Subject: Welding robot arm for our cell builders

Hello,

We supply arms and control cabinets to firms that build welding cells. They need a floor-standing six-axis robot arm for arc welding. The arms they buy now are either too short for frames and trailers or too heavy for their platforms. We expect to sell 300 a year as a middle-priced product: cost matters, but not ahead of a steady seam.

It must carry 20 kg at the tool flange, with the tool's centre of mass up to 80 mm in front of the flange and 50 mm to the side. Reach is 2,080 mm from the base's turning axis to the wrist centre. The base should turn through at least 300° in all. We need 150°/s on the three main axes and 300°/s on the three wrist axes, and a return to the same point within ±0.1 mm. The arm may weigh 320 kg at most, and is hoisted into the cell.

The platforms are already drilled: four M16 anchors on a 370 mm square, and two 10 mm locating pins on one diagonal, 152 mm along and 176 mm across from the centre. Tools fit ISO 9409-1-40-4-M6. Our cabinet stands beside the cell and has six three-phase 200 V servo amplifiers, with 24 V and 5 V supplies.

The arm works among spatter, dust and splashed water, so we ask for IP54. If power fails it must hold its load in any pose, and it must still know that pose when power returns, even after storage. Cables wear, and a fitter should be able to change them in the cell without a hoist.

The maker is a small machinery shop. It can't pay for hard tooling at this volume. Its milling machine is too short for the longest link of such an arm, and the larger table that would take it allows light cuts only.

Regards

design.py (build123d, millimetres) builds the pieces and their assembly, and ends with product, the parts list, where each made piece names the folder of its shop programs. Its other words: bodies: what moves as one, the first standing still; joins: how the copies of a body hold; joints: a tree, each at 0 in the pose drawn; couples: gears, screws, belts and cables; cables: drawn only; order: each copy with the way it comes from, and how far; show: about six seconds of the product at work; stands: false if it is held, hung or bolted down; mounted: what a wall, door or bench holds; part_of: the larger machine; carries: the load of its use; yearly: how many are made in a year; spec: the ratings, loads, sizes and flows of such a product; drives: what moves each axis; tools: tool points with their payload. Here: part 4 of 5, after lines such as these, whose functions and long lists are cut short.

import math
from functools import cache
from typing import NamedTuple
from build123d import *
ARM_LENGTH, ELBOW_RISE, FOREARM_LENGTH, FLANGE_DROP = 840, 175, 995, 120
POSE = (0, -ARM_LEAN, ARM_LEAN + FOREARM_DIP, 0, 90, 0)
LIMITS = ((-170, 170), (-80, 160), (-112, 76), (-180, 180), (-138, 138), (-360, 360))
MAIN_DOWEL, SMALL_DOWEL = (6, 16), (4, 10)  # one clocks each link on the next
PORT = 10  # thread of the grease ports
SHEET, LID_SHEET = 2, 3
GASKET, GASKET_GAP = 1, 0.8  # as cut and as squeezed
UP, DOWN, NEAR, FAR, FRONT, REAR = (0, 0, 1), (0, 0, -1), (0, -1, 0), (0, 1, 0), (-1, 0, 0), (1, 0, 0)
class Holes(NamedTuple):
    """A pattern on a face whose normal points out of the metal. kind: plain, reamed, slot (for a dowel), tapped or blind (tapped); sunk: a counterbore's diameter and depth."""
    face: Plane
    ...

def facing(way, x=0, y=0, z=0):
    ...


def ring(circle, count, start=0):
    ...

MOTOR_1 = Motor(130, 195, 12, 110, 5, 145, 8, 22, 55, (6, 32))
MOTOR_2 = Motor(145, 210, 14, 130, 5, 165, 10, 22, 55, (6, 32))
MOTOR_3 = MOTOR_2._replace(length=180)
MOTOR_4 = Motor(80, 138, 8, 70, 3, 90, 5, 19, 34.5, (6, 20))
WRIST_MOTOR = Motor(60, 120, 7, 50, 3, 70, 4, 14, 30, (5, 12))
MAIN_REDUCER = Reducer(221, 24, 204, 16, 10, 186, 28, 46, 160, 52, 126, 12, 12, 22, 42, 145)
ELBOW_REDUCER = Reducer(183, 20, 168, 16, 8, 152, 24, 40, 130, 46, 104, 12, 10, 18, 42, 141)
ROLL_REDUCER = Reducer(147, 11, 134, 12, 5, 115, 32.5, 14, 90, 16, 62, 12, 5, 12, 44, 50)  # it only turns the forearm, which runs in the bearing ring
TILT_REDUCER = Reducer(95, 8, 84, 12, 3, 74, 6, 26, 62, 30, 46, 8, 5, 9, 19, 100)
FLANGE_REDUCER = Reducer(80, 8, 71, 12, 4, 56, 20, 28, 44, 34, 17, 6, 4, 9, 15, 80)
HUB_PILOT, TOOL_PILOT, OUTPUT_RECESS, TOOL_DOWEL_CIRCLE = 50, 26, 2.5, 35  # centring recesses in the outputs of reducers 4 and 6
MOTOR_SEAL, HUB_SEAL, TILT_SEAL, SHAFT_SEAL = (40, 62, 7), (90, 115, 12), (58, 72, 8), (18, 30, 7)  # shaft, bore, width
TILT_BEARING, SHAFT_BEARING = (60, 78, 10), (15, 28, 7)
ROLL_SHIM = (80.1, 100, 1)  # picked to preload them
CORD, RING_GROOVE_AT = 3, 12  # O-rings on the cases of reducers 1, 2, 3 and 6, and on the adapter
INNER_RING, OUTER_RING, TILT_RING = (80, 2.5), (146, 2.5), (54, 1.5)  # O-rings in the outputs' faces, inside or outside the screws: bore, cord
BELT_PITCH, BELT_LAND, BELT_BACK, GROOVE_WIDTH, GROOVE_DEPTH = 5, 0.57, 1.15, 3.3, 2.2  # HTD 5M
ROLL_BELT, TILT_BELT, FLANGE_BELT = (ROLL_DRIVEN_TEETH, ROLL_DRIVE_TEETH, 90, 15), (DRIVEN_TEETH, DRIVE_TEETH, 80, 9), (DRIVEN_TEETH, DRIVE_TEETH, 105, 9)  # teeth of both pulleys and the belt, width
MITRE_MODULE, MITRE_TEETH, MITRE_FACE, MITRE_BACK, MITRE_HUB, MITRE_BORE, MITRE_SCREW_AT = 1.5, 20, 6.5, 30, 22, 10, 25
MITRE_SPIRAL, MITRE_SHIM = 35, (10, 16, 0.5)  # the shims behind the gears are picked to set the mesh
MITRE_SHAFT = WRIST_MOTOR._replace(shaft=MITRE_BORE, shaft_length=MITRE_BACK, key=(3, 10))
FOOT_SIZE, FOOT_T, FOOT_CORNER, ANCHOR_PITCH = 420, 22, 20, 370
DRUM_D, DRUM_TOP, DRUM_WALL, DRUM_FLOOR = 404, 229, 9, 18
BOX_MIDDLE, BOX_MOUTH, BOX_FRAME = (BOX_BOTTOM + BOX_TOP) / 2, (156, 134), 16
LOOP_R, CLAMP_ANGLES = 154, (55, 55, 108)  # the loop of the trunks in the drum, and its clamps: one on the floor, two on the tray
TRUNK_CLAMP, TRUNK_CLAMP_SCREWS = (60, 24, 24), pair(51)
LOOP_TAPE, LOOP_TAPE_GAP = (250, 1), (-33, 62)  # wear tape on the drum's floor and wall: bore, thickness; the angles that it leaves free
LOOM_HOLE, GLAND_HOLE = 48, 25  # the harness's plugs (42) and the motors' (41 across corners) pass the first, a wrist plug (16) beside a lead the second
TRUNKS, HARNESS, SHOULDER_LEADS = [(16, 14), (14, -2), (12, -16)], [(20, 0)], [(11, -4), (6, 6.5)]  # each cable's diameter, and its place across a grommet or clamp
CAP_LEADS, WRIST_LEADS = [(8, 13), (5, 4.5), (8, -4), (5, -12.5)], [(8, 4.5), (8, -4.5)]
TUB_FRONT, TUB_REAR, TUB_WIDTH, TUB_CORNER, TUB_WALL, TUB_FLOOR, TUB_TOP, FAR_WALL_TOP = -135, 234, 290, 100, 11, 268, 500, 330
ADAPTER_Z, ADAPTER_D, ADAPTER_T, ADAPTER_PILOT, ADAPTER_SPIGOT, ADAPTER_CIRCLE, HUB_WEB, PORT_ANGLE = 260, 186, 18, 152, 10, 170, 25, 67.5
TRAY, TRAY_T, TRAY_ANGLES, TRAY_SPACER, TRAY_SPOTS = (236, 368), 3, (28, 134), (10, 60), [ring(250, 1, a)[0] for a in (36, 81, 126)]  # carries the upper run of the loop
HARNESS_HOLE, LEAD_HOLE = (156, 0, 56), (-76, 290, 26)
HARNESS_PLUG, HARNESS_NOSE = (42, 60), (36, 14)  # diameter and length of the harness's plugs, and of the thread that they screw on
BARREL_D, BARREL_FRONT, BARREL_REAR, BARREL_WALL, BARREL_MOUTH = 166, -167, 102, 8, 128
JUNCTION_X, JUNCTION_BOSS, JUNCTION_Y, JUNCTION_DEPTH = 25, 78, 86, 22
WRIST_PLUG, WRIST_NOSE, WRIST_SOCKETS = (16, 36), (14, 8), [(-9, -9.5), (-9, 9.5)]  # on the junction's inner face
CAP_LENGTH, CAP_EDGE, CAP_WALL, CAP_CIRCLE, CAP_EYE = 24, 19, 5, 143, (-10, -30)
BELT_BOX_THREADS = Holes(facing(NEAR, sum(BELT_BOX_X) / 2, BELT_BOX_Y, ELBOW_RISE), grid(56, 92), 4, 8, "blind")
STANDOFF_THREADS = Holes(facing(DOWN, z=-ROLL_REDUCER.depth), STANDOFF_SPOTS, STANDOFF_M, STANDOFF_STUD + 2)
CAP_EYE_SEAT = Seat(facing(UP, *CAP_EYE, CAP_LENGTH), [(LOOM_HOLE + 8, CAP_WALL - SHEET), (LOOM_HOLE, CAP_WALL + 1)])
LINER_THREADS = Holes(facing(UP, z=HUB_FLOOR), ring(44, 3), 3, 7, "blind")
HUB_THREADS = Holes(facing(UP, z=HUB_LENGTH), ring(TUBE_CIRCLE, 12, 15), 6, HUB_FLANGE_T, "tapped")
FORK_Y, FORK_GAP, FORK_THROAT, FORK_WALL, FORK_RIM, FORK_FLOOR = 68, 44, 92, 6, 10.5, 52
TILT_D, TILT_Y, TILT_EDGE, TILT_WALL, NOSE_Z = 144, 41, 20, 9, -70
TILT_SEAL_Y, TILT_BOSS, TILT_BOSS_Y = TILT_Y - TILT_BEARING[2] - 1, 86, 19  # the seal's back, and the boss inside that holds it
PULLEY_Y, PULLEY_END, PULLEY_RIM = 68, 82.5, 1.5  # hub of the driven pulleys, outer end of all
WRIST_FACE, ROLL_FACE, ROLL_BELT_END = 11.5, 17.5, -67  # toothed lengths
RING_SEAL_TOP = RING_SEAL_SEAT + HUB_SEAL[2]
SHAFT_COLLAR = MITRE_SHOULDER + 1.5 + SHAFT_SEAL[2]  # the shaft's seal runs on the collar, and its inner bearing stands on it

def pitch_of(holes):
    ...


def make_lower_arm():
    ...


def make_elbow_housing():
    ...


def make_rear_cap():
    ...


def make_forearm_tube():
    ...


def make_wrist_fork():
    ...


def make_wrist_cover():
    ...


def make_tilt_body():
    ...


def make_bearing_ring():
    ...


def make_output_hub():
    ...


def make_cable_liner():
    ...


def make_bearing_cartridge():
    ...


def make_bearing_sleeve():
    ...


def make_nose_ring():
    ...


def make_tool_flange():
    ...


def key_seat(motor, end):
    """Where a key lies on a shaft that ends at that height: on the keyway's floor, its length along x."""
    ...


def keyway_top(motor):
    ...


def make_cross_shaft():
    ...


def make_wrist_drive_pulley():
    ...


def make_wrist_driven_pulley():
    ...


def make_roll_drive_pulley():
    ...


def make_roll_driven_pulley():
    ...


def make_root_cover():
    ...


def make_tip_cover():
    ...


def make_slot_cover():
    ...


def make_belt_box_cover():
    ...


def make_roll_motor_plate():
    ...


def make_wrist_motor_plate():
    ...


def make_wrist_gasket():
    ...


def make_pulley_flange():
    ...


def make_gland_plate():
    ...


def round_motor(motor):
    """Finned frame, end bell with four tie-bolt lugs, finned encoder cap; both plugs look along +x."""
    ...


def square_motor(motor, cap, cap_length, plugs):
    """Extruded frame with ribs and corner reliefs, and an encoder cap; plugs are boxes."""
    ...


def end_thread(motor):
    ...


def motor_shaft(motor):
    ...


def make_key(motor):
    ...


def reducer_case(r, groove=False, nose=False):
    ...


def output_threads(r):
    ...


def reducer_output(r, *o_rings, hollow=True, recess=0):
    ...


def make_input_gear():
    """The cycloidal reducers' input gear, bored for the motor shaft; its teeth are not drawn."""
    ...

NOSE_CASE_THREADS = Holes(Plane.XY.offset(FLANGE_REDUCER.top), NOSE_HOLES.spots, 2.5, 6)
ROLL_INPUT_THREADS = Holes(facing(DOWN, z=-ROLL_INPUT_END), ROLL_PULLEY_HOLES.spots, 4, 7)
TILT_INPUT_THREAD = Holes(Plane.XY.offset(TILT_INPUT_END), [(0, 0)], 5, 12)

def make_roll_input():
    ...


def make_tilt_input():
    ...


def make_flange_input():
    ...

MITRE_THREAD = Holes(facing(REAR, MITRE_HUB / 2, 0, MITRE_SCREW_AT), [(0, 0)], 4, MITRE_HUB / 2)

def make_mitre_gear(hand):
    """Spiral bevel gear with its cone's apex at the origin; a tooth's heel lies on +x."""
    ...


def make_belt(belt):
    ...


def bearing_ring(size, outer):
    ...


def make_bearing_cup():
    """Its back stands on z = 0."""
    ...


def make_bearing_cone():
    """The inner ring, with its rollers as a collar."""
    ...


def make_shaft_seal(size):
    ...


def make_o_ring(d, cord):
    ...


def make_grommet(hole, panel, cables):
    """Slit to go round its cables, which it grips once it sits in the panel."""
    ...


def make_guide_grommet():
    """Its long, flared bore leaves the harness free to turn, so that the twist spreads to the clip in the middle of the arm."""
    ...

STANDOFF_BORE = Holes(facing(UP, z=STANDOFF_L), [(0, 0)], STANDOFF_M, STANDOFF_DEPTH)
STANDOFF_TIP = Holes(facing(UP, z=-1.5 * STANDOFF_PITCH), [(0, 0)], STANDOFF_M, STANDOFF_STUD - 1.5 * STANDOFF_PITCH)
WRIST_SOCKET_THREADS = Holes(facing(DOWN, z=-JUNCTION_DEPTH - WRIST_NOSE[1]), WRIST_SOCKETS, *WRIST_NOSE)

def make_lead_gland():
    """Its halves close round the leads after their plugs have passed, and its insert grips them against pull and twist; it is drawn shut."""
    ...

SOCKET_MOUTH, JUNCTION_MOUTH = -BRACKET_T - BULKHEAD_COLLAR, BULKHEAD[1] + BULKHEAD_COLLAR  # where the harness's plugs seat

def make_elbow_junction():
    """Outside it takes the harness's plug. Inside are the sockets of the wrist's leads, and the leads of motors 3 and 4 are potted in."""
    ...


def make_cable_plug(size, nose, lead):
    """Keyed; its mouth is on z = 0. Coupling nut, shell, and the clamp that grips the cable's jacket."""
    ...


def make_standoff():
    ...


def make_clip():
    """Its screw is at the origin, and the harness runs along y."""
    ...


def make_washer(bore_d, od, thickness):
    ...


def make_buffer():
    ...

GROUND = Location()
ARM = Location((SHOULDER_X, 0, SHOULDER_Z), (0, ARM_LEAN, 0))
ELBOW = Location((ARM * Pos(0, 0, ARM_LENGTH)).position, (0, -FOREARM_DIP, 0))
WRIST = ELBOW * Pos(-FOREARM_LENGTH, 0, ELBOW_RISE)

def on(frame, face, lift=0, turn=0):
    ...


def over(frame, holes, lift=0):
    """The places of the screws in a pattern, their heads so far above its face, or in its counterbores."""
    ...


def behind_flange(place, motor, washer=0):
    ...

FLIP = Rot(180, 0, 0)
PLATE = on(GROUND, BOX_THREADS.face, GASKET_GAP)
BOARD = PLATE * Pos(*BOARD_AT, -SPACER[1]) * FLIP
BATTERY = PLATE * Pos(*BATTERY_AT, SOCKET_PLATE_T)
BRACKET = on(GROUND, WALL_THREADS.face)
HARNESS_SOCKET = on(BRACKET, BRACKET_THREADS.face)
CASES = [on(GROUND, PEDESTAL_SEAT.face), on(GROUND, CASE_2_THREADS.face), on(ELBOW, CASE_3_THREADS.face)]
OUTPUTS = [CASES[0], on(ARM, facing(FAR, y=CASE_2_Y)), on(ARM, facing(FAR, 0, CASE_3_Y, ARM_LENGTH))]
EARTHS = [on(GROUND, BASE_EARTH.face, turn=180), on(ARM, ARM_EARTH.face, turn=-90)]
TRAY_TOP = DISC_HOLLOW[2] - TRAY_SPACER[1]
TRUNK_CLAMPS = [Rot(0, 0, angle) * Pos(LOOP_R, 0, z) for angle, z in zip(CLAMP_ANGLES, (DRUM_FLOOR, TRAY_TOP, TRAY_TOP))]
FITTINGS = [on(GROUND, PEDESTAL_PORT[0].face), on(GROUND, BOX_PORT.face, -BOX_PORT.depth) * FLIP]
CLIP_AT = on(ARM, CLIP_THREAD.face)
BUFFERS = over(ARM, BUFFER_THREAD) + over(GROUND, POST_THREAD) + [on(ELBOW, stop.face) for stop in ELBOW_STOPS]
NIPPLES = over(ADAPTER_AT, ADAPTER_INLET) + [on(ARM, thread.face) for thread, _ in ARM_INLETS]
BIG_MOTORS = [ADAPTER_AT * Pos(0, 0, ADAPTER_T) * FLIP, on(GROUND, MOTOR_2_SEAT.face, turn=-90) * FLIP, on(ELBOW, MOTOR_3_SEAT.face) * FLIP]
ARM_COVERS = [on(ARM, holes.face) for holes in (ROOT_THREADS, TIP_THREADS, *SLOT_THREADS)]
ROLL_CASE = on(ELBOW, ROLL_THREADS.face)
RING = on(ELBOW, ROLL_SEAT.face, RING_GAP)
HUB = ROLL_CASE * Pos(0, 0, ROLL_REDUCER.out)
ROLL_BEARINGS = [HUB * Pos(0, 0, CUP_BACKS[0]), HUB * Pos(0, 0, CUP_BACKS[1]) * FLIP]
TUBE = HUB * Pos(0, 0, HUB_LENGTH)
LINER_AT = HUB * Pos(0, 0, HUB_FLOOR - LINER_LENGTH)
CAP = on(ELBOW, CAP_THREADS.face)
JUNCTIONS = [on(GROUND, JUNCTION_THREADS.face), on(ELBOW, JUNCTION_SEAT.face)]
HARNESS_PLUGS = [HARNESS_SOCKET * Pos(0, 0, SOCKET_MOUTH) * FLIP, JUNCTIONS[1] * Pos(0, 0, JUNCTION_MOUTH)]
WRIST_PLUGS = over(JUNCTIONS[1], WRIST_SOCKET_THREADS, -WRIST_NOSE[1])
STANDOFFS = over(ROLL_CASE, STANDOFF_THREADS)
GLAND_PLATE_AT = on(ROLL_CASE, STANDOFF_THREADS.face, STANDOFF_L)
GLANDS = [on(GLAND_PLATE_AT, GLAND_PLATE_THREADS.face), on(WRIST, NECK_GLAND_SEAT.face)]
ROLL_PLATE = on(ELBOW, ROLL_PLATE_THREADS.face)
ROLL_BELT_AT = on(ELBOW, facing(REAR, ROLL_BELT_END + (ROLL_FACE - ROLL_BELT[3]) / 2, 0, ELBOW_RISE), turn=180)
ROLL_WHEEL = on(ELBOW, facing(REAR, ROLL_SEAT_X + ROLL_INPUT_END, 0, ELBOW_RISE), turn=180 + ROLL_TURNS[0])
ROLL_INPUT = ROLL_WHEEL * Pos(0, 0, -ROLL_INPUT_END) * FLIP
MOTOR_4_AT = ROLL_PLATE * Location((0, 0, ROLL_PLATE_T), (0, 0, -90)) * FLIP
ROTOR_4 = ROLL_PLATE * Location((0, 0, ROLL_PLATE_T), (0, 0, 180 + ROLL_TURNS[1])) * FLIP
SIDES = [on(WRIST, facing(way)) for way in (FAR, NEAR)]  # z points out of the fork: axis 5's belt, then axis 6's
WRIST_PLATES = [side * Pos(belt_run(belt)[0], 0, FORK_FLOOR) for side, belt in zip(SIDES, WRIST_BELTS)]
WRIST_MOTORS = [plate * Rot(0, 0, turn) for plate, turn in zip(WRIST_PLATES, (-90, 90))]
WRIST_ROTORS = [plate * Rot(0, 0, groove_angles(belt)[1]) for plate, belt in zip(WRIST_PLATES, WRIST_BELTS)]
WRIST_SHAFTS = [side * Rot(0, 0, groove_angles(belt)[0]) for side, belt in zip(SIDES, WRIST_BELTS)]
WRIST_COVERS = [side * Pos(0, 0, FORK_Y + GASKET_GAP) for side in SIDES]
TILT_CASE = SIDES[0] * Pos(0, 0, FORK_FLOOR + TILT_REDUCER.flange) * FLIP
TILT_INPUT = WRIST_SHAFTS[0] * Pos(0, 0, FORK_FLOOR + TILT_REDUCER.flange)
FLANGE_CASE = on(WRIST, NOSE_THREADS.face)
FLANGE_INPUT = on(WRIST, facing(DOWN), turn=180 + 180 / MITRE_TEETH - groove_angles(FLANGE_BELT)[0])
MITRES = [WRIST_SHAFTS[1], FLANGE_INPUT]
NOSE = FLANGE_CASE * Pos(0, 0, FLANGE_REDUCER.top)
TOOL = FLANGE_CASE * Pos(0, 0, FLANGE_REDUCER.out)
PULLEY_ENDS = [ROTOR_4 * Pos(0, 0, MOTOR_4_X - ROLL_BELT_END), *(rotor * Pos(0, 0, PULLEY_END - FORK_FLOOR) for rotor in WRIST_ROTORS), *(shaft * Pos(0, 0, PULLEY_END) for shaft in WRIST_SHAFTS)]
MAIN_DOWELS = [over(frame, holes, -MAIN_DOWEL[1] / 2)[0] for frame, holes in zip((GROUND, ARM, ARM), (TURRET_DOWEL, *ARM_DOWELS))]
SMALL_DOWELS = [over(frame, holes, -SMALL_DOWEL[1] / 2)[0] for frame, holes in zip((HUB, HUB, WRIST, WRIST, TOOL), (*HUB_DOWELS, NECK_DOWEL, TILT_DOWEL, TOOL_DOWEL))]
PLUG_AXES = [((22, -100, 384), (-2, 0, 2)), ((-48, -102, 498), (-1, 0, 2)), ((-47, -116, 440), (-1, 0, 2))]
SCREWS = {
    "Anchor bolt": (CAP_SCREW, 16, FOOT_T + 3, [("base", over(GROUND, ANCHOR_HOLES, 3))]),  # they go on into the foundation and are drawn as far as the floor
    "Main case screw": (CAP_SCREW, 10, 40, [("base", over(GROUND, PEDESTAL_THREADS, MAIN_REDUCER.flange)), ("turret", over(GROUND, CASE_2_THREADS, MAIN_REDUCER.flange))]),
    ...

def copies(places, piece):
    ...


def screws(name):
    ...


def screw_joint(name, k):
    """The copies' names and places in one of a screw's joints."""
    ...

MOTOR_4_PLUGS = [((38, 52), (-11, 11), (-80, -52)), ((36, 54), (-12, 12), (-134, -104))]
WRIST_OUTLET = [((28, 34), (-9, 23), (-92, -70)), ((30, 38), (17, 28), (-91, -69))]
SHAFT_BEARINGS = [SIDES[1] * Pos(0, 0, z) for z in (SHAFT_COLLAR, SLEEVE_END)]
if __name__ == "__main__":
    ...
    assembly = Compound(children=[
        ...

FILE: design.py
        *copies(WRIST_PLUGS, make_cable_plug(WRIST_PLUG, WRIST_NOSE, WRIST_LEADS[0][0])),  # Wrist plug
        ARM * make_lower_arm(),  # Lower arm-1
        ARM_COVERS[0] * make_root_cover(),  # Root cover-1
        ARM_COVERS[1] * make_tip_cover(),  # Tip cover-1
        *copies(ARM_COVERS[2:], make_slot_cover()),  # Slot cover
        *copies(ARM_COVERS[:2], make_guide_grommet()),  # Arm grommet
        CLIP_AT * make_clip(),  # Harness clip-1
        on(CAP, CAP_EYE_SEAT.face, -CAP_WALL) * make_grommet(LOOM_HOLE, SHEET, CAP_LEADS),  # Cap grommet-1
        *copies(BUFFERS, make_buffer()),  # Arm buffer
        ELBOW * make_elbow_housing(),  # Elbow housing-1
        CASES[2] * reducer_case(ELBOW_REDUCER, groove=True),  # Elbow reducer case-1
        OUTPUTS[2] * reducer_output(ELBOW_REDUCER, INNER_RING),  # Elbow reducer output-1
        BIG_MOTORS[2] * make_input_gear(),  # Elbow input gear-1
        CASES[2] * Pos(0, 0, -RING_GROOVE_AT) * make_o_ring(ELBOW_REDUCER.body - 1.6 * CORD, CORD),  # Elbow O-ring-1
        BIG_MOTORS[2] * round_motor(MOTOR_3),  # Motor 3 stator-1
        BIG_MOTORS[2] * motor_shaft(MOTOR_3),  # Motor 3 rotor-1

        ROLL_CASE * reducer_case(ROLL_REDUCER),  # Roll reducer case-1
        ROLL_CASE * reducer_output(ROLL_REDUCER, recess=HUB_PILOT),  # Roll reducer output-1
        ROLL_INPUT * make_roll_input(),  # Roll reducer input-1
        ROLL_WHEEL * make_roll_driven_pulley(),  # Roll driven pulley-1
        ROLL_BELT_AT * make_belt(ROLL_BELT),  # Roll belt-1
        ROLL_PLATE * make_roll_motor_plate(),  # Roll motor plate-1
        MOTOR_4_AT * square_motor(MOTOR_4, 74, 26, MOTOR_4_PLUGS),  # Motor 4 stator-1
        *copies(behind_flange(MOTOR_4_AT, MOTOR_4), make_washer(5.3, 10, 1)),  # Motor 4 washer
        ROTOR_4 * motor_shaft(MOTOR_4),  # Motor 4 rotor-1
        on(ROTOR_4, key_seat(MOTOR_4, MOTOR_4.shaft_length)) * make_key(MOTOR_4),  # Roll pulley key-1
        ROTOR_4 * Pos(0, 0, MOTOR_4.pilot_length) * make_roll_drive_pulley(),  # Roll drive pulley-1
        *copies(PULLEY_ENDS, make_pulley_flange()),  # Pulley flange
        on(ELBOW, BELT_BOX_THREADS.face) * make_belt_box_cover(),  # Belt box cover-1
        JUNCTIONS[1] * make_elbow_junction(),  # Elbow junction-1
        *copies(STANDOFFS, make_standoff()),  # Standoff
        GLAND_PLATE_AT * make_gland_plate(),  # Gland plate-1
        *copies(GLANDS, make_lead_gland()),  # Lead gland
        CAP * make_rear_cap(),  # Rear cap-1
        RING * Pos(0, 0, RING_SEAL_TOP) * FLIP * make_shaft_seal(HUB_SEAL),  # Hub seal-1
        RING * make_bearing_ring(),  # Bearing ring-1
        *copies(ROLL_BEARINGS, make_bearing_cup()),  # Roll bearing outer
        *copies(ROLL_BEARINGS, make_bearing_cone()),  # Roll bearing inner
        HUB * make_washer(*ROLL_SHIM),  # Roll shim-1
        HUB * make_output_hub(),  # Output hub-1
        LINER_AT * make_cable_liner(),  # Cable liner-1
        TUBE * make_forearm_tube(),  # Forearm tube-1
        WRIST * make_wrist_fork(),  # Wrist fork-1
        *copies([p * Pos(0, 0, -GASKET_GAP) for p in WRIST_COVERS], make_wrist_gasket()),  # Wrist gasket
        *copies(WRIST_COVERS, make_wrist_cover()),  # Wrist cover
        *copies(WRIST_PLATES, make_wrist_motor_plate()),  # Wrist motor plate
        *copies(WRIST_MOTORS, square_motor(WRIST_MOTOR, 54, 20, WRIST_OUTLET)),  # Wrist motor stator
        *copies(WRIST_ROTORS, motor_shaft(WRIST_MOTOR)),  # Wrist motor rotor
        *copies([on(end, key_seat(WRIST_MOTOR, -0.5)) for end in PULLEY_ENDS[1:]], make_key(WRIST_MOTOR)),  # Wrist pulley key
        *copies([p * Pos(0, 0, WRIST_MOTOR.pilot_length) for p in WRIST_ROTORS], make_wrist_drive_pulley()),  # Wrist drive pulley
        *copies([p * Pos(0, 0, PULLEY_Y) for p in WRIST_SHAFTS], make_wrist_driven_pulley()),  # Wrist driven pulley
        SIDES[0] * Pos(0, 0, PULLEY_END - (WRIST_FACE + TILT_BELT[3]) / 2) * make_belt(TILT_BELT),  # Tilt belt-1
        SIDES[1] * Pos(0, 0, PULLEY_END - (WRIST_FACE + FLANGE_BELT[3]) / 2) * make_belt(FLANGE_BELT),  # Flange belt-1
        TILT_CASE * reducer_case(TILT_REDUCER),  # Tilt reducer case-1
        TILT_CASE * reducer_output(TILT_REDUCER, TILT_RING, hollow=False),  # Tilt reducer output-1
        TILT_CASE * Pos(0, 0, TILT_REDUCER.out - 0.3 * TILT_RING[1]) * make_o_ring(*TILT_RING),  # Tilt O-ring-1
        TILT_INPUT * make_tilt_input(),  # Tilt reducer input-1
        SIDES[1] * make_bearing_cartridge(),  # Bearing cartridge-1
        *copies(SHAFT_BEARINGS, bearing_ring(SHAFT_BEARING, True)),  # Shaft bearing outer
        *copies(SHAFT_BEARINGS, bearing_ring(SHAFT_BEARING, False)),  # Shaft bearing inner
        SIDES[1] * Pos(0, 0, SHAFT_COLLAR - 0.5) * FLIP * make_shaft_seal(SHAFT_SEAL),  # Shaft seal-1
        SIDES[1] * make_bearing_sleeve(),  # Bearing sleeve-1
        WRIST_SHAFTS[1] * make_cross_shaft(),  # Cross shaft-1
        MITRES[0] * make_mitre_gear(1),  # Mitre gear-1
        MITRES[1] * make_mitre_gear(-1),  # Mating mitre gear-1
        *copies([on(p, key_seat(MITRE_SHAFT, MITRE_BACK)) for p in MITRES], make_key(MITRE_SHAFT)),  # Mitre key
        *copies([p * Pos(0, 0, MITRE_BACK) for p in MITRES], make_washer(*MITRE_SHIM)),  # Mitre shim
        WRIST * make_tilt_body(),  # Tilt body-1
        SIDES[1] * Pos(0, 0, TILT_Y - TILT_BEARING[2]) * bearing_ring(TILT_BEARING, True),  # Tilt bearing outer-1
        SIDES[1] * Pos(0, 0, TILT_Y - TILT_BEARING[2]) * bearing_ring(TILT_BEARING, False),  # Tilt bearing inner-1
        SIDES[1] * Pos(0, 0, TILT_SEAL_Y) * FLIP * make_shaft_seal(TILT_SEAL),  # Tilt seal-1
        FLANGE_CASE * reducer_case(FLANGE_REDUCER, groove=True, nose=True),  # Flange reducer case-1
        FLANGE_CASE * Pos(0, 0, -RING_GROOVE_AT) * make_o_ring(FLANGE_REDUCER.body - 1.6 * CORD, CORD),  # Flange O-ring-1
        FLANGE_CASE * reducer_output(FLANGE_REDUCER, hollow=False, recess=TOOL_PILOT),  # Flange reducer output-1
        FLANGE_INPUT * make_flange_input(),  # Flange reducer input-1
        NOSE * make_nose_ring(),  # Nose ring-1
        TOOL * make_tool_flange(),  # Tool flange-1
        *screws("Anchor bolt"),  # Anchor bolt
        *screws("Main case screw"),  # Main case screw
        *screws("Main output screw"),  # Main output screw
        *screws("Connector plate screw"),  # Connector plate screw
        *screws("Socket screw"),  # Socket screw
        *screws("Board screw"),  # Board screw
        *screws("Battery screw"),  # Battery screw
        *screws("Stop screw"),  # Stop screw
        *screws("Bracket screw"),  # Bracket screw
        *screws("Floor plug"),  # Floor plug
        *screws("Earth screw"),  # Earth screw
        *screws("Adapter screw"),  # Adapter screw
        *screws("Motor 1 screw"),  # Motor 1 screw
        *screws("Arm motor screw"),  # Arm motor screw
        *screws("Input gear screw"),  # Input gear screw
        *screws("Lid screw"),  # Lid screw
        *screws("Junction screw"),  # Junction screw
        *screws("Tray screw"),  # Tray screw
        *screws("Clip screw"),  # Clip screw
        *screws("Trunk clamp screw"),  # Trunk clamp screw
        *screws("Bulkhead screw"),  # Bulkhead screw
        *screws("Gland screw"),  # Gland screw
        *screws("Standoff screw"),  # Standoff screw
        *screws("Lug screw"),  # Lug screw
        *screws("Drain plug"),  # Drain plug
        *screws("Vent plug"),  # Vent plug
        *screws("Grease plug"),  # Grease plug
        *screws("Arm cover screw"),  # Arm cover screw
        *screws("Elbow case screw"),  # Elbow case screw
        *screws("Elbow output screw"),  # Elbow output screw
        *screws("Roll pulley screw"),  # Roll pulley screw
        *screws("Ring screw"),  # Ring screw
        *screws("Hub screw"),  # Hub screw
        *screws("Liner screw"),  # Liner screw
        *screws("Roll plate screw"),  # Roll plate screw
        *screws("Motor 4 screw"),  # Motor 4 screw
        *screws("Belt box screw"),  # Belt box screw
        *screws("Rear cap screw"),  # Rear cap screw
        *screws("Tube screw"),  # Tube screw
        *screws("Neck screw"),  # Neck screw
        *screws("Blanking screw"),  # Blanking screw
        *screws("Tilt case screw"),  # Tilt case screw
        *screws("Tilt output screw"),  # Tilt output screw
        *screws("Cartridge screw"),  # Cartridge screw
        *screws("Wrist motor screw"),  # Wrist motor screw
        *screws("Wrist plate screw"),  # Wrist plate screw
        *screws("Pulley screw"),  # Pulley screw
        *screws("Wrist cover screw"),  # Wrist cover screw
        *screws("Mitre set screw"),  # Mitre set screw
        *screws("Flange case screw"),  # Flange case screw
        *screws("Nose ring screw"),  # Nose ring screw
        *screws("Tool flange screw"),  # Tool flange screw
    ])


# ================================================================ product
def point(place, x=0, y=0, z=0):
    return [round(v, 3) for v in (place * Pos(x, y, z)).position]


def way(place, x=0, y=0, z=1):
    return [round(v, 6) for v in ((place * Pos(x, y, z)).position - place.position).normalized()]


def threads(*patterns, male=False):
    return [{"male": male, "d": h.d, "pitch": pitch_of(h), "from": point(p), "to": point(p, z=-h.depth)} for h in patterns for p in over(GROUND, h._replace(sunk=None))]


def stud(d, length):
    return threads(Holes(Plane.XY, [(0, 0)], d, length), male=True)


def made(name, material, finish):
    return {name: {"folder": name.lower().replace(" ", "_"), "material": material, "finish": finish}}


def bought(name, material, finish, grams, **more):
    return {"bought": name, "material": material, "finish": finish, "grams": grams, **more}


def servo(name, label, motor, stator, rotor):
    label = f"AC servo motor {label}, 200 V, with 24 V brake and absolute encoder"
    return {f"{name} stator": bought(label, "aluminium", "#1c1c1e paint", stator), f"{name} rotor": bought(label, "steel", "bright steel", rotor, threads=threads(end_thread(motor)))}


def gearing(name, label, r, grams, finish="grey steel", case_threads=()):
    return {f"{name} case": bought(label, "alloy steel", finish, grams[0], **({"threads": threads(*case_threads)} if case_threads else {})),
            f"{name} output": bought(label, "alloy steel", "bright steel", grams[1], threads=threads(output_threads(r)))}


def bearing(name, label, grams):
    return {f"{name} {ring_name}": bought(label, "bearing steel", "ground steel", g) for ring_name, g in zip(("outer", "inner"), grams)}


def named(*names):
    """Copies' names; a name without a number is the only copy."""
    return [n if n.rpartition("-")[2].isdigit() else n + "-1" for n in names]


def two(*names):
    return [f"{name}-{k}" for name in names for k in (1, 2)]


def four(name):
    return [f"{name}-{k}" for k in (1, 2, 3, 4)]


def put(names, place, travel, z=1):
    return {"put": named(*([names] if isinstance(names, str) else names)), "from": way(place, z=z), "travel": travel}


def drive(name, k=0, travel=None):
    joint = screw_joint(name, k)
    return put([copy for copy, _ in joint], joint[0][1], travel or SCREWS[name][2] + 3)


def drive_each(name, k=0):
    """Screws round a tube or a motor go in one by one."""
    return [put(copy, place, SCREWS[name][2] + 3) for copy, place in screw_joint(name, k)]


def first(*names):
    return {"put": named(*names)}


def by_hand(name, how="opened"):
    return {"put": named(name), "in_place": how}


def group(name, steps, place, travel, z=1):
    return [{"group": name, "steps": steps}, {"put": ["@" + name], "from": way(place, z=z), "travel": travel}]


BLUE = "#1673d2 paint"
IRON, CAST_ALUMINIUM, ALUMINIUM, STEEL, SHEET_STEEL, NITRILE = "ductile iron", "aluminium A356", "aluminium 6061-T6", "steel C45", "mild steel S235", "rubber NBR"
MAIN_UNIT = "two-stage cycloidal reducer, size 125, 145 to 1, 1225 N m, with main bearings and output seal"
ELBOW_UNIT = "two-stage cycloidal reducer, size 60, 141 to 1, 600 N m, with main bearings and output seal"
ROLL_UNIT = "strain wave reducer, hollow shaft unit 32, 50 to 1, 76 N m, with input bearings, without output bearing"
TILT_UNIT = "strain wave reducer, high-torque shaft unit 20, 100 to 1, 52 N m, with crossed roller bearing"
FLANGE_UNIT = "strain wave reducer, high-torque shaft unit 17, 80 to 1, 29 N m, with crossed roller bearing and shaft seals"
HARNESS_POLES = "4 poles of 25 A, 9 of 16 A and 30 of 3 A, 500 V, keyed, IP67"

PIECES = {}
for material, finish, names in (
        (IRON, BLUE, ("Base", "Turret", "Lower arm")),
        (CAST_ALUMINIUM, BLUE, ("Elbow housing", "Rear cap", "Forearm tube", "Wrist fork", "Wrist cover", "Tilt body")),
        (ALUMINIUM, BLUE, ("Bearing ring", "Nose ring")),
        (ALUMINIUM, "aluminium", ("Output hub", "Bearing cartridge", "Wrist drive pulley", "Wrist driven pulley", "Roll drive pulley", "Roll driven pulley")),
        (STEEL, "blackened steel", ("Motor adapter",)),
        (STEEL, "bright steel", ("Cross shaft", "Bearing sleeve")),
        (STEEL, "grey steel", ("Tool flange",)),
        (STEEL, BLUE, ("Stop block",)),
        (SHEET_STEEL, BLUE, ("Connector plate", "Turret lid", "Root cover", "Tip cover", "Slot cover", "Belt box cover", "Roll motor plate", "Cable bracket")),
        (SHEET_STEEL, "zinc steel", ("Wrist motor plate", "Pulley flange", "Loop tray", "Gland plate")),
        (NITRILE, "black rubber", ("Connector gasket", "Wrist gasket", "Stop pad")),
        ("acetal (POM)", "white plastic", ("Cable liner",)),
        ("FR4", "green plastic", ("Battery board",))):
    for name in names:
        PIECES |= made(name, material, finish)
PIECES["Output hub"]["threads"] = threads(HUB_THREADS, LINER_THREADS)
PIECES |= {
    **servo("Motor 1", "130 frame, 2 kW, 9.5 N m at 2000 rpm, wound for 5000 rpm with 0.66 N m/A", MOTOR_1, 7500, 2500),
    **servo("Motor 2", "145 frame, 2.5 kW, 12 N m at 2000 rpm, wound for 5000 rpm with 0.66 N m/A", MOTOR_2, 10000, 3200),
    **servo("Motor 3", "145 frame, 1.5 kW, 7.2 N m at 2000 rpm, wound for 5000 rpm with 0.66 N m/A", MOTOR_3, 7200, 2200),
    **servo("Motor 4", "80 frame, 750 W, 2.4 N m at 3000 rpm, 5000 rpm at most", MOTOR_4, 2400, 700),
    **servo("Wrist motor", "60 frame, 400 W, 1.27 N m at 3000 rpm, 5000 rpm at most, with an angled hybrid plug", WRIST_MOTOR, 1250, 350),
    **gearing("Main reducer", MAIN_UNIT, MAIN_REDUCER, (6500, 6700)),
    **gearing("Elbow reducer", ELBOW_UNIT, ELBOW_REDUCER, (4000, 4200)),
    **gearing("Roll reducer", ROLL_UNIT, ROLL_REDUCER, (1700, 450), case_threads=[STANDOFF_THREADS]),
    **gearing("Tilt reducer", TILT_UNIT, TILT_REDUCER, (860, 400)),
    **gearing("Flange reducer", FLANGE_UNIT, FLANGE_REDUCER, (520, 200), BLUE, [NOSE_CASE_THREADS]),
    "Main input gear": bought(MAIN_UNIT, "case-hardened steel", "bright steel", 700),
    "Elbow input gear": bought(ELBOW_UNIT, "case-hardened steel", "bright steel", 700),
    "Roll reducer input": bought(ROLL_UNIT, "alloy steel", "bright steel", 300, threads=threads(ROLL_INPUT_THREADS)),
    "Tilt reducer input": bought(TILT_UNIT, "alloy steel", "bright steel", 36, threads=threads(TILT_INPUT_THREAD)),
    "Flange reducer input": bought(FLANGE_UNIT, "alloy steel", "bright steel", 90),
    **{name: bought(f"ground spiral mitre gear, {hand} hand, module 1.5, 20 teeth, bore 10 with keyway, case-hardened", "case-hardened steel", "ground steel", 45, threads=threads(MITRE_THREAD._replace(depth=MITRE_HUB / 2 - keyway_top(MITRE_SHAFT))))
       for name, hand in (("Mitre gear", "right"), ("Mating mitre gear", "left"))},
    "Mitre shim": bought("shim ring 10 x 16 x 0.5, steel, DIN 988", "steel", "bright steel", 0.5),
    **bearing("Tilt bearing", "thin section ball bearing 6812-2RS, 60 x 78 x 10", (62, 42)),
    **bearing("Shaft bearing", "ball bearing 6902-2RS, 15 x 28 x 7", (11, 6)),
    **bearing("Roll bearing", "taper roller bearing 32916, 80 x 110 x 20, 76 kN dynamic, 125 kN static", (190, 360)),
    "Roll shim": bought("shim ring 80 x 100 x 1, steel, DIN 988", "steel", "bright steel", 22),
    **{name: bought(f"timing belt HTD 5M, {belt[3]} wide, endless, {belt[2] * BELT_PITCH} long", "rubber", "black rubber", grams) for name, belt, grams in (("Roll belt", ROLL_BELT, 24), ("Tilt belt", TILT_BELT, 14), ("Flange belt", FLANGE_BELT, 18))},
    **{name: bought("rotary shaft seal {} x {} x {}, type A, {}".format(*size, lip), "rubber", "black rubber", grams) for name, size, lip, grams in (
        ("Motor seal", MOTOR_SEAL, "fkm", 22), ("Hub seal", HUB_SEAL, "nbr", 75), ("Tilt seal", TILT_SEAL, "nbr", 22), ("Shaft seal", SHAFT_SEAL, "fkm", 6))},
    **{name: bought(f"O-ring {d - 1.6 * CORD:.0f} x {CORD}, nbr", "rubber", "black rubber", grams) for name, d, grams in (
        ("Main O-ring", MAIN_REDUCER.body, 5), ("Elbow O-ring", ELBOW_REDUCER.body, 5), ("Adapter O-ring", ADAPTER_PILOT, 5), ("Flange O-ring", FLANGE_REDUCER.body, 1.5))},
    **{name: {"bought": "ORING {}x{}".format(*size)} for name, size in (("Turret O-ring", OUTER_RING), ("Arm O-ring", INNER_RING), ("Tilt O-ring", TILT_RING))},
    **{name: bought(f"slit rubber grommet for a {hole} mm hole, cable " + " and ".join(str(d) for d, _ in cables), "rubber", "black rubber", grams) for name, hole, cables, grams in (
        ("Cap grommet", LOOM_HOLE, CAP_LEADS, 15), ("Trunk bung", HARNESS_HOLE[2], TRUNKS, 50), ("Lead bung", LEAD_HOLE[2], SHOULDER_LEADS, 14))},
    "Dust seal": bought("oiled felt strip 6 x 3, self-adhesive, laid in a ring", "felt", "black felt", 8),
    "Loop tape": bought("abrasion protection tape of polyurethane, 1 thick, self-adhesive", "TPU", "black plastic", 260, flexible=True),
    "Arm grommet": bought(f"slit rubber guide grommet for a {LOOM_HOLE} mm hole, lined with PTFE, cable {HARNESS[0][0]}", "rubber", "black rubber", 35),
    "Harness clip": bought(f"cushioned cable clamp with a long leg, for a cable of {HARNESS[0][0]} and an M5 screw", "steel", "zinc steel", 11),
    "Tube fitting": bought("push-in fitting M10, 10 mm tube, straight, 10 bar", "brass", "nickel", 20, threads=stud(PORT, 8)),
    "Earth washer": bought("serrated lock washer DIN 6798 A, M5, zinc-plated", "spring steel", "zinc steel", 0.3),
    "Tray spacer": bought("aluminium round spacer M5 x 60, plain, outside 10", "aluminium", "aluminium", 9),
    **{name: {"bought": "ISO2338 {}x{}".format(*size)} for name, size in (("Main dowel", MAIN_DOWEL), ("Small dowel", SMALL_DOWEL))},
    "Earth terminal": bought("bare ring terminal 4 mm2, M5, crimped, on bare metal", "copper", "tin", 1.5),
    **{name: bought("parallel key DIN6885 A {0} x {0} x {1}, steel C45".format(*motor.key), "steel C45", "bright steel", grams) for name, motor, grams in (("Input gear key", MOTOR_2, 9), ("Roll pulley key", MOTOR_4, 5), ("Wrist pulley key", WRIST_MOTOR, 2), ("Mitre key", MITRE_SHAFT, 0.7))},
    "Power socket": bought("heavy-duty bulkhead socket, size 16B, two levers, modular: 9 poles of 40 A, 9 of 16 A and earth, 500 V", "aluminium", "grey paint", 360),
    "Signal socket": bought("heavy-duty bulkhead socket, size 16B, two levers, modular: 40 poles, 250 V 10 A", "aluminium", "grey paint", 300),
    "Harness junction": bought("potted junction of the made-up base loom, 500 V 40 A, IP67, with two fixing sleeves", "PBT", "black plastic", 60),
    "Harness socket": bought(f"flanged circular socket with cord grip, {HARNESS_POLES}", "aluminium", "aluminium", 110, threads=threads(Holes(facing(DOWN, z=SOCKET_MOUTH - HARNESS_NOSE[1]), [(0, 0)], *HARNESS_NOSE), male=True)),
    "Harness plug": bought(f"circular plug with saddle clamp, {HARNESS_POLES}", "aluminium", "aluminium", 105, threads=threads(Holes(facing(DOWN), [(0, 0)], HARNESS_NOSE[0], HARNESS_NOSE[1] + 1))),
    "Elbow junction": bought(f"potted bulkhead junction of the made-up elbow loom, with two wrist sockets, four motor leads and a socket of {HARNESS_POLES}", "PBT", "black plastic", 120,
                             threads=threads(Holes(facing(UP, z=JUNCTION_MOUTH + HARNESS_NOSE[1]), [(0, 0)], *HARNESS_NOSE), WRIST_SOCKET_THREADS, male=True)),
    "Trunk clamp": bought("split cable clamp block with ribbed bores, for cables of " + " and ".join(str(d) for d, _ in TRUNKS), "PA6", "black plastic", 26),
    "Standoff": bought("male-female hexagon standoff M4 x 40 + 8, 7 across flats, brass", "brass", "brass", 14.4, threads=threads(STANDOFF_TIP, male=True) + threads(STANDOFF_BORE)),
    "Power plug": bought("in-line circular connector, mated pair, 4 poles of 40 A and 2 of 5 A, 500 V, keyed, IP67", "aluminium", "aluminium", 60),
    "Motor plug": bought("in-line motor connector, mated pair, 4 poles of 40 A and 2 of 5 A, 500 V, keyed, IP67", "PA6", "black plastic", 32),
    "Signal plug": bought("in-line circular connector, mated pair, 7 poles, 60 V 3 A, keyed, IP67", "PA6", "black plastic", 18),
    "Wrist plug": bought("circular hybrid plug with cord grip, 4 poles of 10 A and 8 of 2 A, 250 V, keyed", "brass", "nickel", 20, threads=threads(Holes(facing(DOWN), [(0, 0)], WRIST_NOSE[0], WRIST_NOSE[1] + 1))),
    "Battery": bought("panel battery holder with screw cap, IP67, lead and plug, for a fused lithium cell ER26500, 3.6 V 8.5 Ah", "ABS", "black plastic", 85),
    "Lead gland": bought(f"split cable gland with flange and strain relief, for a {GLAND_HOLE} mm hole and two cables of {WRIST_LEADS[0][0]}", "PA6", "black plastic", 12),
    "Eye bolt": bought("eye bolt DIN580 M12, 340 kg, steel C15E, zinc-plated", "forged steel C15E", "zinc steel", 163, threads=stud(12, 20.5)),
    "Swivel eye": bought("swivel eye M12 x 18, collar 30, 500 kg, zinc-plated", "alloy steel", "zinc steel", 190, threads=stud(12, 18)),
    "Grease nipple": bought("grease nipple M10, DIN 71412 A, straight", "steel", "zinc steel", 6, threads=stud(PORT, 5.5)),
    "Arm buffer": bought("polyurethane buffer 24 x 15 with M8 stud", "polyurethane", "#b9a93c plastic", 16, threads=stud(8, 11)),
    "Anchor washer": {"bought": "ISO7089 M16", "finish": "blackened steel"},
    "Motor 4 washer": {"bought": "ISO7089 M5", "finish": "blackened steel"},
    "Board spacer": bought("aluminium round spacer M3 x 10, plain, outside 6", "aluminium", "aluminium", 0.5),
    **{name: {"bought": f"{standard} M{d}x{length}", "finish": "blackened steel"} for name, (standard, d, length, _) in SCREWS.items()},
}
PIECES["Anchor bolt"] = bought("socket head anchor screw M16, class 10.9, as long as the foundation needs", "steel", "blackened steel", 75, hosted=True, threads=stud(16, FOOT_T + 3))
for name in ("Connector plate screw", "Lid screw", "Drain plug", "Belt box screw", "Tube screw", "Neck screw", "Blanking screw", "Flange case screw", "Nose ring screw", "Lug screw"):
    PIECES[name]["finish"] = BLUE  # painted with the finished robot
PIECES["Stop screw"]["finish"] = "zinc steel"

INLINE_PLUGS = named("Power plug", "Motor plug", "Signal plug")
TRAY_SPACERS = [f"Tray spacer-{k + 1}" for k in range(len(TRAY_SPOTS))]
BODIES = {
    "base": named("Base"),
    "turret": named("Turret", "Main reducer output-1", "Main reducer case-2", "Main O-ring-2", "Motor adapter", "Motor seal-1", "Motor seal-2", "Motor 1 stator", "Motor 2 stator", "Turret lid", "Eye bolt-1", "Eye bolt-2", "Swivel eye-1", "Swivel eye-2",
                    "Grease nipple-1", "Harness junction", *INLINE_PLUGS, "Cable bracket", "Harness socket", "Harness plug-1", "Trunk bung", "Lead bung", "Turret O-ring", "Adapter O-ring", "Main dowel-1",
                    "Loop tray", *TRAY_SPACERS, "Trunk clamp-2", "Trunk clamp-3", "Arm buffer-2"),
    "lower arm": named("Lower arm", "Main reducer output-2", "Elbow reducer output", "Root cover", "Tip cover", "Slot cover-1", "Slot cover-2", "Arm grommet-1", "Arm grommet-2", "Arm buffer-1", "Grease nipple-2", "Grease nipple-3",
                       "Arm O-ring-1", "Arm O-ring-2", "Earth terminal-2", "Earth washer-2", "Harness clip", "Main dowel-2", "Main dowel-3"),
    "elbow": named("Elbow housing", "Elbow reducer case", "Elbow O-ring", "Motor seal-3", "Motor 3 stator", "Roll reducer case", "Roll belt", "Roll motor plate", "Motor 4 stator", "Belt box cover", "Rear cap", "Cap grommet",
                   "Elbow junction", "Harness plug-2", "Gland plate", "Lead gland-1", "Hub seal", "Bearing ring", "Arm buffer-3", "Arm buffer-4", *four("Motor 4 washer"), *two("Wrist plug", "Standoff", "Roll bearing outer")),
    "forearm": named("Forearm tube", "Roll reducer output", "Output hub", "Cable liner", "Wrist fork", "Tilt belt", "Flange belt", "Tilt reducer case", "Bearing cartridge", "Tilt bearing inner", "Shaft seal", "Lead gland-2",
                     "Roll shim", *four("Small dowel")[:3], *two("Roll bearing inner", "Wrist gasket", "Wrist cover", "Wrist motor plate", "Wrist motor stator", "Shaft bearing outer")),
    "tilt body": named("Tilt body", "Tilt reducer output", "Tilt bearing outer", "Tilt seal", "Tilt O-ring", "Flange reducer case", "Flange O-ring", "Nose ring", "Small dowel-4"),
    "tool flange": named("Tool flange", "Flange reducer output", "Small dowel-5"),
    "motor 1": named("Motor 1 rotor", "Main input gear-1", "Input gear key-1"),
    "motor 2": named("Motor 2 rotor", "Main input gear-2", "Input gear key-2"),
    "motor 3": named("Motor 3 rotor", "Elbow input gear", "Input gear key-3"),
    "input 4": named("Roll reducer input", "Roll driven pulley"),
    "motor 4": named("Motor 4 rotor", "Roll pulley key", "Roll drive pulley", "Pulley flange-1"),
    "input 5": named("Tilt reducer input", "Wrist pulley key-3", "Wrist driven pulley-1", "Pulley flange-4"),
    "motor 5": named("Wrist motor rotor-1", "Wrist pulley key-1", "Wrist drive pulley-1", "Pulley flange-2"),
    "input 6": named("Flange reducer input", "Mating mitre gear", "Mitre key-2", "Mitre shim-2"),
    "cross shaft": named("Cross shaft", "Bearing sleeve", "Mitre gear", "Mitre key-1", "Mitre shim-1", "Shaft bearing inner-1", "Shaft bearing inner-2", "Wrist pulley key-4", "Wrist driven pulley-2", "Pulley flange-5"),
    "motor 6": named("Wrist motor rotor-2", "Wrist pulley key-2", "Wrist drive pulley-2", "Pulley flange-3"),
}
for name, (*_, joints) in SCREWS.items():
    for k, (body, _) in enumerate(joints):
        BODIES[body] += [copy for copy, _ in screw_joint(name, k)]


def hinge(name, carrier, body, place, z=1, **more):
    return {"name": name, "type": "hinge", "on": carrier, "moves": body, "at": point(place), "axis": way(place, z=z), **more}


CHAIN = ["base", "turret", "lower arm", "elbow", "forearm", "tilt body", "tool flange"]
AXES = [(CASES[0], 1), (CASES[1], -1), (CASES[2], -1), (HUB, 1), (SIDES[1], 1), (TOOL, 1)]
JOINTS = [hinge(f"axis {k + 1}", CHAIN[k], CHAIN[k + 1], *AXES[k], range=[limit - POSE[k] for limit in LIMITS[k]]) for k in range(6)]
# The cross shaft runs in the cartridge on the forearm. Its turn is counted from the tilt body, whose axis it shares, so that the mitre pair is one to one
JOINTS += [hinge(body, carrier, body, place) for body, carrier, place in (
    ("motor 1", "turret", BIG_MOTORS[0]), ("motor 2", "turret", BIG_MOTORS[1]), ("motor 3", "elbow", BIG_MOTORS[2]), ("input 4", "elbow", ROLL_INPUT), ("motor 4", "elbow", ROTOR_4),
    ("input 5", "forearm", TILT_INPUT), ("motor 5", "forearm", WRIST_ROTORS[0]), ("input 6", "tilt body", FLANGE_INPUT), ("cross shaft", "tilt body", SIDES[1] * Pos(0, 0, FORK_FLOOR)), ("motor 6", "forearm", WRIST_ROTORS[1]))]


def unit(follower, axis, ratio, *between):
    return {"follows": follower, "drive": f"axis {axis}", "ratio": ratio, "between": named(*between), "unit": True}


def belted(follower, driver, belt, *between):
    return {"follows": follower, "drive": driver, "between": named(*between), "belt": belt + "-1"}


COUPLES = [
    unit("motor 1", 1, 1 - MAIN_REDUCER.ratio, "Main input gear-1", "Main reducer output-1"),
    unit("motor 2", 2, -MAIN_REDUCER.ratio, "Main input gear-2", "Main reducer output-2"),
    unit("motor 3", 3, ELBOW_REDUCER.ratio, "Elbow input gear", "Elbow reducer case"),
    unit("input 4", 4, -ROLL_REDUCER.ratio, "Roll reducer input", "Roll reducer output"),
    unit("input 5", 5, TILT_REDUCER.ratio, "Tilt reducer input", "Tilt reducer output"),
    unit("input 6", 6, -FLANGE_REDUCER.ratio, "Flange reducer input", "Flange reducer output"),
    {"follows": "cross shaft", "drive": "input 6", "ratio": -1, "between": named("Mitre gear", "Mating mitre gear")},
    belted("motor 4", "input 4", "Roll belt", "Roll drive pulley", "Roll driven pulley"),
    belted("motor 5", "input 5", "Tilt belt", "Wrist drive pulley-1", "Wrist driven pulley-1"),
    belted("motor 6", "cross shaft", "Flange belt", "Wrist drive pulley-2", "Wrist driven pulley-2"),
]

# Each rating is the lesser of the reducer's and of the motor's through the gearing, less its losses. Rated torque lasts up to the motor's rated speed; top speed is for the seconds between welds.
# At top speed motors 1 to 3 turn 4230 rpm and give back 169 V of the 200; motors 4 to 6 turn 3560, 4400 and 4800 rpm.
DRIVES = [{"joint": f"axis {k + 1}", "by": [f"{motor} stator-{copy}", f"{motor} rotor-{copy}"], "rated": rated, "peak": peak, "speed": speed, "brake": True} for k, (motor, copy, rated, peak, speed) in enumerate((
    ("Motor 1", 1, 1090, 3000, 175), ("Motor 2", 1, 1225, 3000, 175), ("Motor 3", 1, 600, 1500, 180), ("Motor 4", 1, 76, 216, 330), ("Wrist motor", 1, 52, 107, 330), ("Wrist motor", 2, 29, 56, 450)))]
DRIVES[5]["with"] = "axis 5"


def big_motor(k, stator, gear):
    """Motor with key, input gear and end screw, built aside and put on."""
    place = BIG_MOTORS[k]
    steps = [first(f"{stator} stator", f"{stator} rotor"), put(f"Input gear key-{k + 1}", on(place, key_seat(MOTOR_2, 0)), 10), put(gear, place, 60), drive("Input gear screw", k, 65)]
    return [put(f"Motor seal-{k + 1}", place, 25, -1), *group(stator, steps, place, 110, -1)]


def cycloidal(name, k, place):
    return group(f"{name} reducer {k}", [first(f"{name} reducer case-{k}", f"{name} reducer output-{k}"), by_hand(f"{name} O-ring-{k}")], place, 120)


def keyed_pulley(key, wheel, k, motor):
    end = PULLEY_ENDS[k]
    return [put(key, on(end, key_seat(motor, 0)), 8), put(wheel, end, 36)]


def pulley_flange(k):
    return [put(f"Pulley flange-{k + 1}", PULLEY_ENDS[k], 8), drive("Pulley screw", k)]

def wrist_side(k):
    side, n = SIDES[k], k + 1
    motor = [first(f"Wrist motor stator-{n}", f"Wrist motor rotor-{n}"), put(f"Wrist motor plate-{n}", side, 35), *drive_each("Wrist motor screw", k), *keyed_pulley(f"Wrist pulley key-{n}", f"Wrist drive pulley-{n}", n, WRIST_MOTOR)]
    return [*group(f"motor {5 + k} with its plate", motor, side, 160), drive("Wrist plate screw", k), put(("Tilt belt", "Flange belt")[k], side, 16), *pulley_flange(n), *pulley_flange(3 + k)]


def wrist_cover(k):
    return [put(f"Wrist gasket-{k + 1}", SIDES[k], 25), put(f"Wrist cover-{k + 1}", SIDES[k], 25), drive("Wrist cover screw", k, 38)]


def earth(k, travel):
    return [put(f"Earth terminal-{k + 1}", EARTHS[k], travel), put(f"Earth washer-{k + 1}", EARTHS[k], travel), drive("Earth screw", k, travel)]


def mitre(k, gear):
    place = MITRES[k]
    return [put(f"Mitre shim-{k + 1}", place, 20, -1), put(f"Mitre key-{k + 1}", on(place, key_seat(MITRE_SHAFT, 0)), 8), put(gear, place, 25, -1), drive("Mitre set screw", k)]


def screw_in(name, places, k, travel=16):
    return put(f"{name}-{k + 1}", places[k], travel)


def main_dowel(k):
    return put(f"Main dowel-{k + 1}", MAIN_DOWELS[k], 12, -1)


def small_dowel(k):
    return put(f"Small dowel-{k + 1}", SMALL_DOWELS[k], 20, -1)


PLATE_STEPS = [first("Connector plate"), put(["Power socket", "Signal socket"], PLATE, 25), drive("Socket screw", 0, 30), put(four("Board spacer"), BOARD, 15),
               put("Battery board", BOARD, 15), drive("Board screw"), put("Battery", BATTERY, 70), drive("Battery screw")]
TRAY_STEPS = [first("Loop tray"), put(["Trunk clamp-2", "Trunk clamp-3"], GROUND, 30), drive("Trunk clamp screw", 1)]
TURRET_STEPS = [first("Turret"), put("Harness junction", GROUND, 90), drive("Junction screw", 0, 90), by_hand("Trunk bung"), put(TRAY_SPACERS, GROUND, 50, -1), *group("tray", TRAY_STEPS, GROUND, 50, -1), drive("Tray screw")]
TURRET_GROUP, TURRET_DOWN = group("turret", TURRET_STEPS, GROUND, 80)
NOSE_STEPS = [first("Flange reducer case", "Flange reducer output", "Flange reducer input"), by_hand("Flange O-ring"), *mitre(1, "Mating mitre gear")]
TILT_STEPS = [first("Tilt body"), put("Tilt seal", SIDES[1], 22), put(["Tilt bearing outer", "Tilt bearing inner"], SIDES[1], 15), drive("Grease plug", 1), drive("Grease plug", 2)]
REDUCER_5_STEPS = [first("Tilt reducer case", "Tilt reducer output", "Tilt reducer input"), put("Tilt O-ring", TILT_CASE, 10), small_dowel(3)]
CARTRIDGE_STEPS = [first("Bearing cartridge"), put(["Shaft bearing outer-1", "Shaft bearing inner-1"], SIDES[1], 28, -1), put("Shaft seal", SIDES[1], 20, -1),
                   *group("shaft", [first("Cross shaft"), *mitre(0, "Mitre gear")], SIDES[1], 70, -1), put("Bearing sleeve", SIDES[1], 50), put(["Shaft bearing outer-2", "Shaft bearing inner-2"], SIDES[1], 26)]
MESHING = {"put": ["@cartridge"], "path": [[travel * v for v in way(SIDES[1])] for travel in (MITRE_FACE, 64)], "lead": 163, "at": point(SIDES[1])}  # the spiral teeth turn the shaft as they enter
WRIST_STEPS = [first("Wrist fork"), drive("Blanking screw"), *group("tilt body", TILT_STEPS, on(WRIST, facing(FRONT)), 160),
               *group("reducer 5", REDUCER_5_STEPS, SIDES[0], 50), drive("Tilt case screw"), drive("Tilt output screw", 0, 110),
               *group("reducer 6", NOSE_STEPS, FLANGE_CASE, 70), drive("Flange case screw"), put("Nose ring", NOSE, 12), drive("Nose ring screw"), small_dowel(4), put("Tool flange", TOOL, 12), drive("Tool flange screw", 0, 30),
               {"group": "cartridge", "steps": CARTRIDGE_STEPS}, MESHING, drive("Cartridge screw"),
               *keyed_pulley("Wrist pulley key-3", "Wrist driven pulley-1", 3, WRIST_MOTOR), *keyed_pulley("Wrist pulley key-4", "Wrist driven pulley-2", 4, WRIST_MOTOR),
               *wrist_side(0), *wrist_side(1), put("Lead gland-2", GLANDS[1], 15), drive("Gland screw", 1), *wrist_cover(0), *wrist_cover(1)]
MOTOR_4_STEPS = [first("Motor 4 stator", "Motor 4 rotor"), put("Roll motor plate", ROTOR_4, 40), *(put(washer, MOTOR_4_AT, 10, -1) for washer in four("Motor 4 washer")), *drive_each("Motor 4 screw"),
                 *keyed_pulley("Roll pulley key", "Roll drive pulley", 0, MOTOR_4), *pulley_flange(0)]
RING_STEPS = [first("Bearing ring"), put(["Roll bearing outer-1", "Roll bearing inner-1"], RING, 50), put("Hub seal", RING, 30), put("Output hub", RING, 80),
              put(["Roll bearing outer-2", "Roll bearing inner-2"], RING, 35, -1), put("Roll shim", RING, 12, -1)]
ELBOW_STEPS = [first("Elbow housing"), *cycloidal("Elbow", 1, CASES[2]), drive("Elbow case screw"), put("Arm O-ring-2", CASES[2], 10), main_dowel(2), *big_motor(2, "Motor 3", "Elbow input gear"), drive("Arm motor screw", 1),
               drive("Vent plug", 2, 35), screw_in("Arm buffer", BUFFERS, 2), screw_in("Arm buffer", BUFFERS, 3),
               *group("reducer 4", [first("Roll reducer case", "Roll reducer output", "Roll reducer input"), small_dowel(0)], ROLL_CASE, 105),
               *group("ring", RING_STEPS, RING, 60), drive("Ring screw", 0, 100), drive("Hub screw", 0, 85),
               put("Roll driven pulley", ROLL_WHEEL, 215), drive("Roll pulley screw", 0, 215), *group("motor 4 with its plate", MOTOR_4_STEPS, ROLL_PLATE, 45), by_hand("Roll belt", "threaded"), drive("Roll plate screw"),
               put("Belt box cover", on(ELBOW, BELT_BOX_THREADS.face), 15), drive("Belt box screw"), put("Cable liner", HUB, 170), drive("Liner screw", 0, 40), drive("Lug screw"),
               put(two("Standoff"), CAP, 200), put("Gland plate", CAP, 150), drive("Standoff screw", 0, 150), put("Elbow junction", JUNCTIONS[1], 35), drive("Bulkhead screw", 1)]
ARM_STEPS = [first("Lower arm"), screw_in("Arm buffer", BUFFERS, 0), screw_in("Grease nipple", NIPPLES, 1), screw_in("Grease nipple", NIPPLES, 2), drive("Floor plug", 2, 115)]
# The loom is made up and tested in four parts that plug together, and no junction has to pass a hole.
#   Base loom: its trunks go down through the turret's disc, socket modules first, and are clamped to the tray on the bench. With the turret hanging over the open drum
#   they are laid on the tape, led out through the box and clamped to the floor; the loop folds as the turret comes down.
#   Elbow loom: its motor leads go in through the junction's own hole, plugs first, and out through the rear cap.
#   Arm harness: it is laid through the arm's windows, and both covers are slipped over its plugs.
#   Wrist leads: they come with the wrist, and their plugs are drawn back through tube, liner and gland plate.
# To change axis 4's belt, the rear cap, the wrist plugs and the gland plate come off; the wrist stays on.
ORDER = [
    first("Base"), put(four("Anchor washer"), GROUND, 10), drive("Anchor bolt"), drive("Floor plug", 0, 230), by_hand("Loop tape", "wound"), *earth(0, 25),
    screw_in("Tube fitting", FITTINGS, 0), screw_in("Tube fitting", FITTINGS, 1), drive("Vent plug", 0), put("Dust seal", GROUND, 10),
    *group("stop", [first("Stop block"), put("Stop pad-1", on(GROUND, facing(NEAR)), 20), put("Stop pad-2", on(GROUND, facing(FAR)), 20)], GROUND, 20), drive("Stop screw", 0, 55),
    *cycloidal("Main", 1, CASES[0]), drive("Main case screw", 0), put("Turret O-ring", GROUND, 30), main_dowel(0),
    TURRET_GROUP, put("Trunk clamp-1", GROUND, 220), drive("Trunk clamp screw", 0, 250), TURRET_DOWN, drive("Main output screw", 0, 90), drive("Floor plug", 1, 16),
    *group("adapter", [first("Motor adapter"), by_hand("Adapter O-ring"), drive("Grease plug", 0), screw_in("Grease nipple", NIPPLES, 0)], GROUND, 25), drive("Adapter screw"), *big_motor(0, "Motor 1", "Main input gear-1"), drive("Motor 1 screw"),
    *cycloidal("Main", 2, CASES[1]), drive("Main case screw", 1, 60), put("Arm O-ring-1", CASES[1], 10), main_dowel(1), *big_motor(1, "Motor 2", "Main input gear-2"), drive("Arm motor screw", 0),
    put(["Eye bolt-1", "Eye bolt-2"], GROUND, 25), put(two("Swivel eye"), GROUND, 25), drive("Drain plug"), drive("Vent plug", 1), screw_in("Arm buffer", BUFFERS, 1),
    put("Cable bracket", BRACKET, 220), drive("Bracket screw"), put("Harness socket", HARNESS_SOCKET, 25), drive("Bulkhead screw", 0),
    *group("lower arm", ARM_STEPS, CASES[1], 40), drive("Main output screw", 1, 130), *group("elbow", ELBOW_STEPS, CASES[2], 45, -1), drive("Elbow output screw", 0, 150),
    *group("tube", [first("Forearm tube"), small_dowel(1), small_dowel(2)], TUBE, 25), *drive_each("Tube screw"), put(["Root cover", "Tip cover"], ARM_COVERS[0], 15), drive("Arm cover screw", 0),
    *(by_hand(plug, "threaded") for plug in INLINE_PLUGS),  # these are crimped to their leads
    *(by_hand(name) for name in ("Lead bung", *two("Arm grommet"))), *(screw_in("Harness plug", HARNESS_PLUGS, k) for k in (0, 1)),
    put("Harness clip", CLIP_AT, 85), drive("Clip screw", 0, 90), *earth(1, 90), put(["Slot cover-1", "Slot cover-2"], ARM_COVERS[0], 15), drive("Arm cover screw", 1),
    *group("wrist", WRIST_STEPS, TUBE, 15), *drive_each("Neck screw"), put("Lead gland-1", CAP, 145), drive("Gland screw", 0, 145), put(two("Wrist plug"), WRIST_PLUGS[0], 12),
    put("Rear cap", CAP, 25), drive("Rear cap screw", 0, 36), by_hand("Cap grommet"),
    put("Turret lid", GROUND, 15), drive("Lid screw"), put("Connector gasket", PLATE, 10), *group("connector plate", PLATE_STEPS, PLATE, 70), drive("Connector plate screw"),
]

JOINS = [[*named(a, b), how] for how, pairs in (
    ("press", [("Motor seal-1", "Motor adapter"), ("Motor seal-2", "Turret"), ("Motor seal-3", "Elbow housing"), ("Hub seal", "Bearing ring"), ("Trunk bung", "Turret"), ("Lead bung", "Turret"), ("Tilt bearing outer", "Tilt body"),
               ("Tilt seal", "Tilt body"), ("Shaft seal", "Bearing cartridge"), *((cup, "Bearing ring") for cup in two("Roll bearing outer")), *((cone, "Output hub") for cone in two("Roll bearing inner"))]),
    ("glue", [("Stop pad-1", "Stop block"), ("Stop pad-2", "Stop block"), ("Dust seal", "Base"), ("Loop tape", "Base")])) for a, b in pairs]


def run(body, frame, *points):
    """Points of a cable on one body; a second triple is its direction there."""
    return [[body, point(frame, *p[:3]), *([way(frame, *p[3:])] if p[3:] else [])] for p in points]


def cable(d, *runs, finish="black rubber"):
    return {"d": d, "finish": finish, "through": [p for points in runs for p in points]}


def round_drum(radius, z, *angles, turning=1):
    return [(*ring(2 * radius, 1, a)[0], z, *ring(2, 1, a + 90 * turning)[0], 0) for a in angles]


def through_plug(k, length):
    at, along = Vector(PLUG_AXES[k][0]), Vector(PLUG_AXES[k][1]).normalized()
    return [(*(at + along * s * length / 2), *along) for s in (-1, 1)]


def through_clamp(k, offset, turning=1):
    _, width, height = TRUNK_CLAMP
    return [(*point(TRUNK_CLAMPS[k], offset, s * turning * width / 2, height / 2), *way(TRUNK_CLAMPS[k], 0, turning, 0)) for s in (-1, 1)]


def trunk(socket, d, offset):
    """From a socket to the floor's clamp, round the pedestal on the wear tape, back through the tray's clamps and up through the turret's disc to its junction. The bend rolls; neither run slides."""
    floor, tray, radius, x = DRUM_FLOOR + LOOP_TAPE[1] + d / 2, TRAY_TOP + TRUNK_CLAMP[2] / 2, LOOP_R + offset, HARNESS_HOLE[0] + offset
    y, z = socket
    lower = [(SOCKET_BACK, y, BOX_MIDDLE + z, *FRONT), (radius + 55, 0.3 * y + 28 + offset, 78 + z / 2), *round_drum(radius, 40, 34), *through_clamp(0, offset), *round_drum(radius, floor, 112, 150, 186, 221),
             (*ring(2 * radius, 1, 256)[0], (floor + tray) / 2 + 4, *UP)]
    upper = [*round_drum(radius, tray + 10, 221, turning=-1), *round_drum(radius, tray + 4, 183, turning=-1), *round_drum(radius, tray, 140, turning=-1), *through_clamp(2, offset, -1), *through_clamp(1, offset, -1),
             *round_drum(radius, tray - 3, 24, turning=-1), (x, 0, 256, *UP), (HARNESS_HOLE[0] + offset / 2, JUNCTION_END, 310 - abs(offset) / 2, *NEAR)]
    return cable(d, run("base", GROUND, *lower), run("turret", GROUND, *upper))


def through_wall(k):
    """A lead of motor 2 in the bung of the turret's front wall."""
    return [(x, LEAD_HOLE[0] + SHOULDER_LEADS[k][1], LEAD_HOLE[1], *FRONT) for x in (TUB_FRONT + 22, TUB_FRONT - 3)]


def cap_lead(k, start, *points):
    """From the elbow's junction out through the grommet of the rear cap."""
    (d, offset), (x, z) = CAP_LEADS[k], start
    eye = CAP_EYE[0] + offset, CAP_EYE[1] + ELBOW_RISE
    inside = [(JUNCTION_X + x, JUNCTION_Y - JUNCTION_DEPTH, ELBOW_RISE + z, *NEAR), (BARREL_REAR, *eye, *REAR), (BARREL_REAR + CAP_LENGTH - 2, *eye, *REAR)]
    return cable(d, run("elbow", ELBOW, *inside, *points))
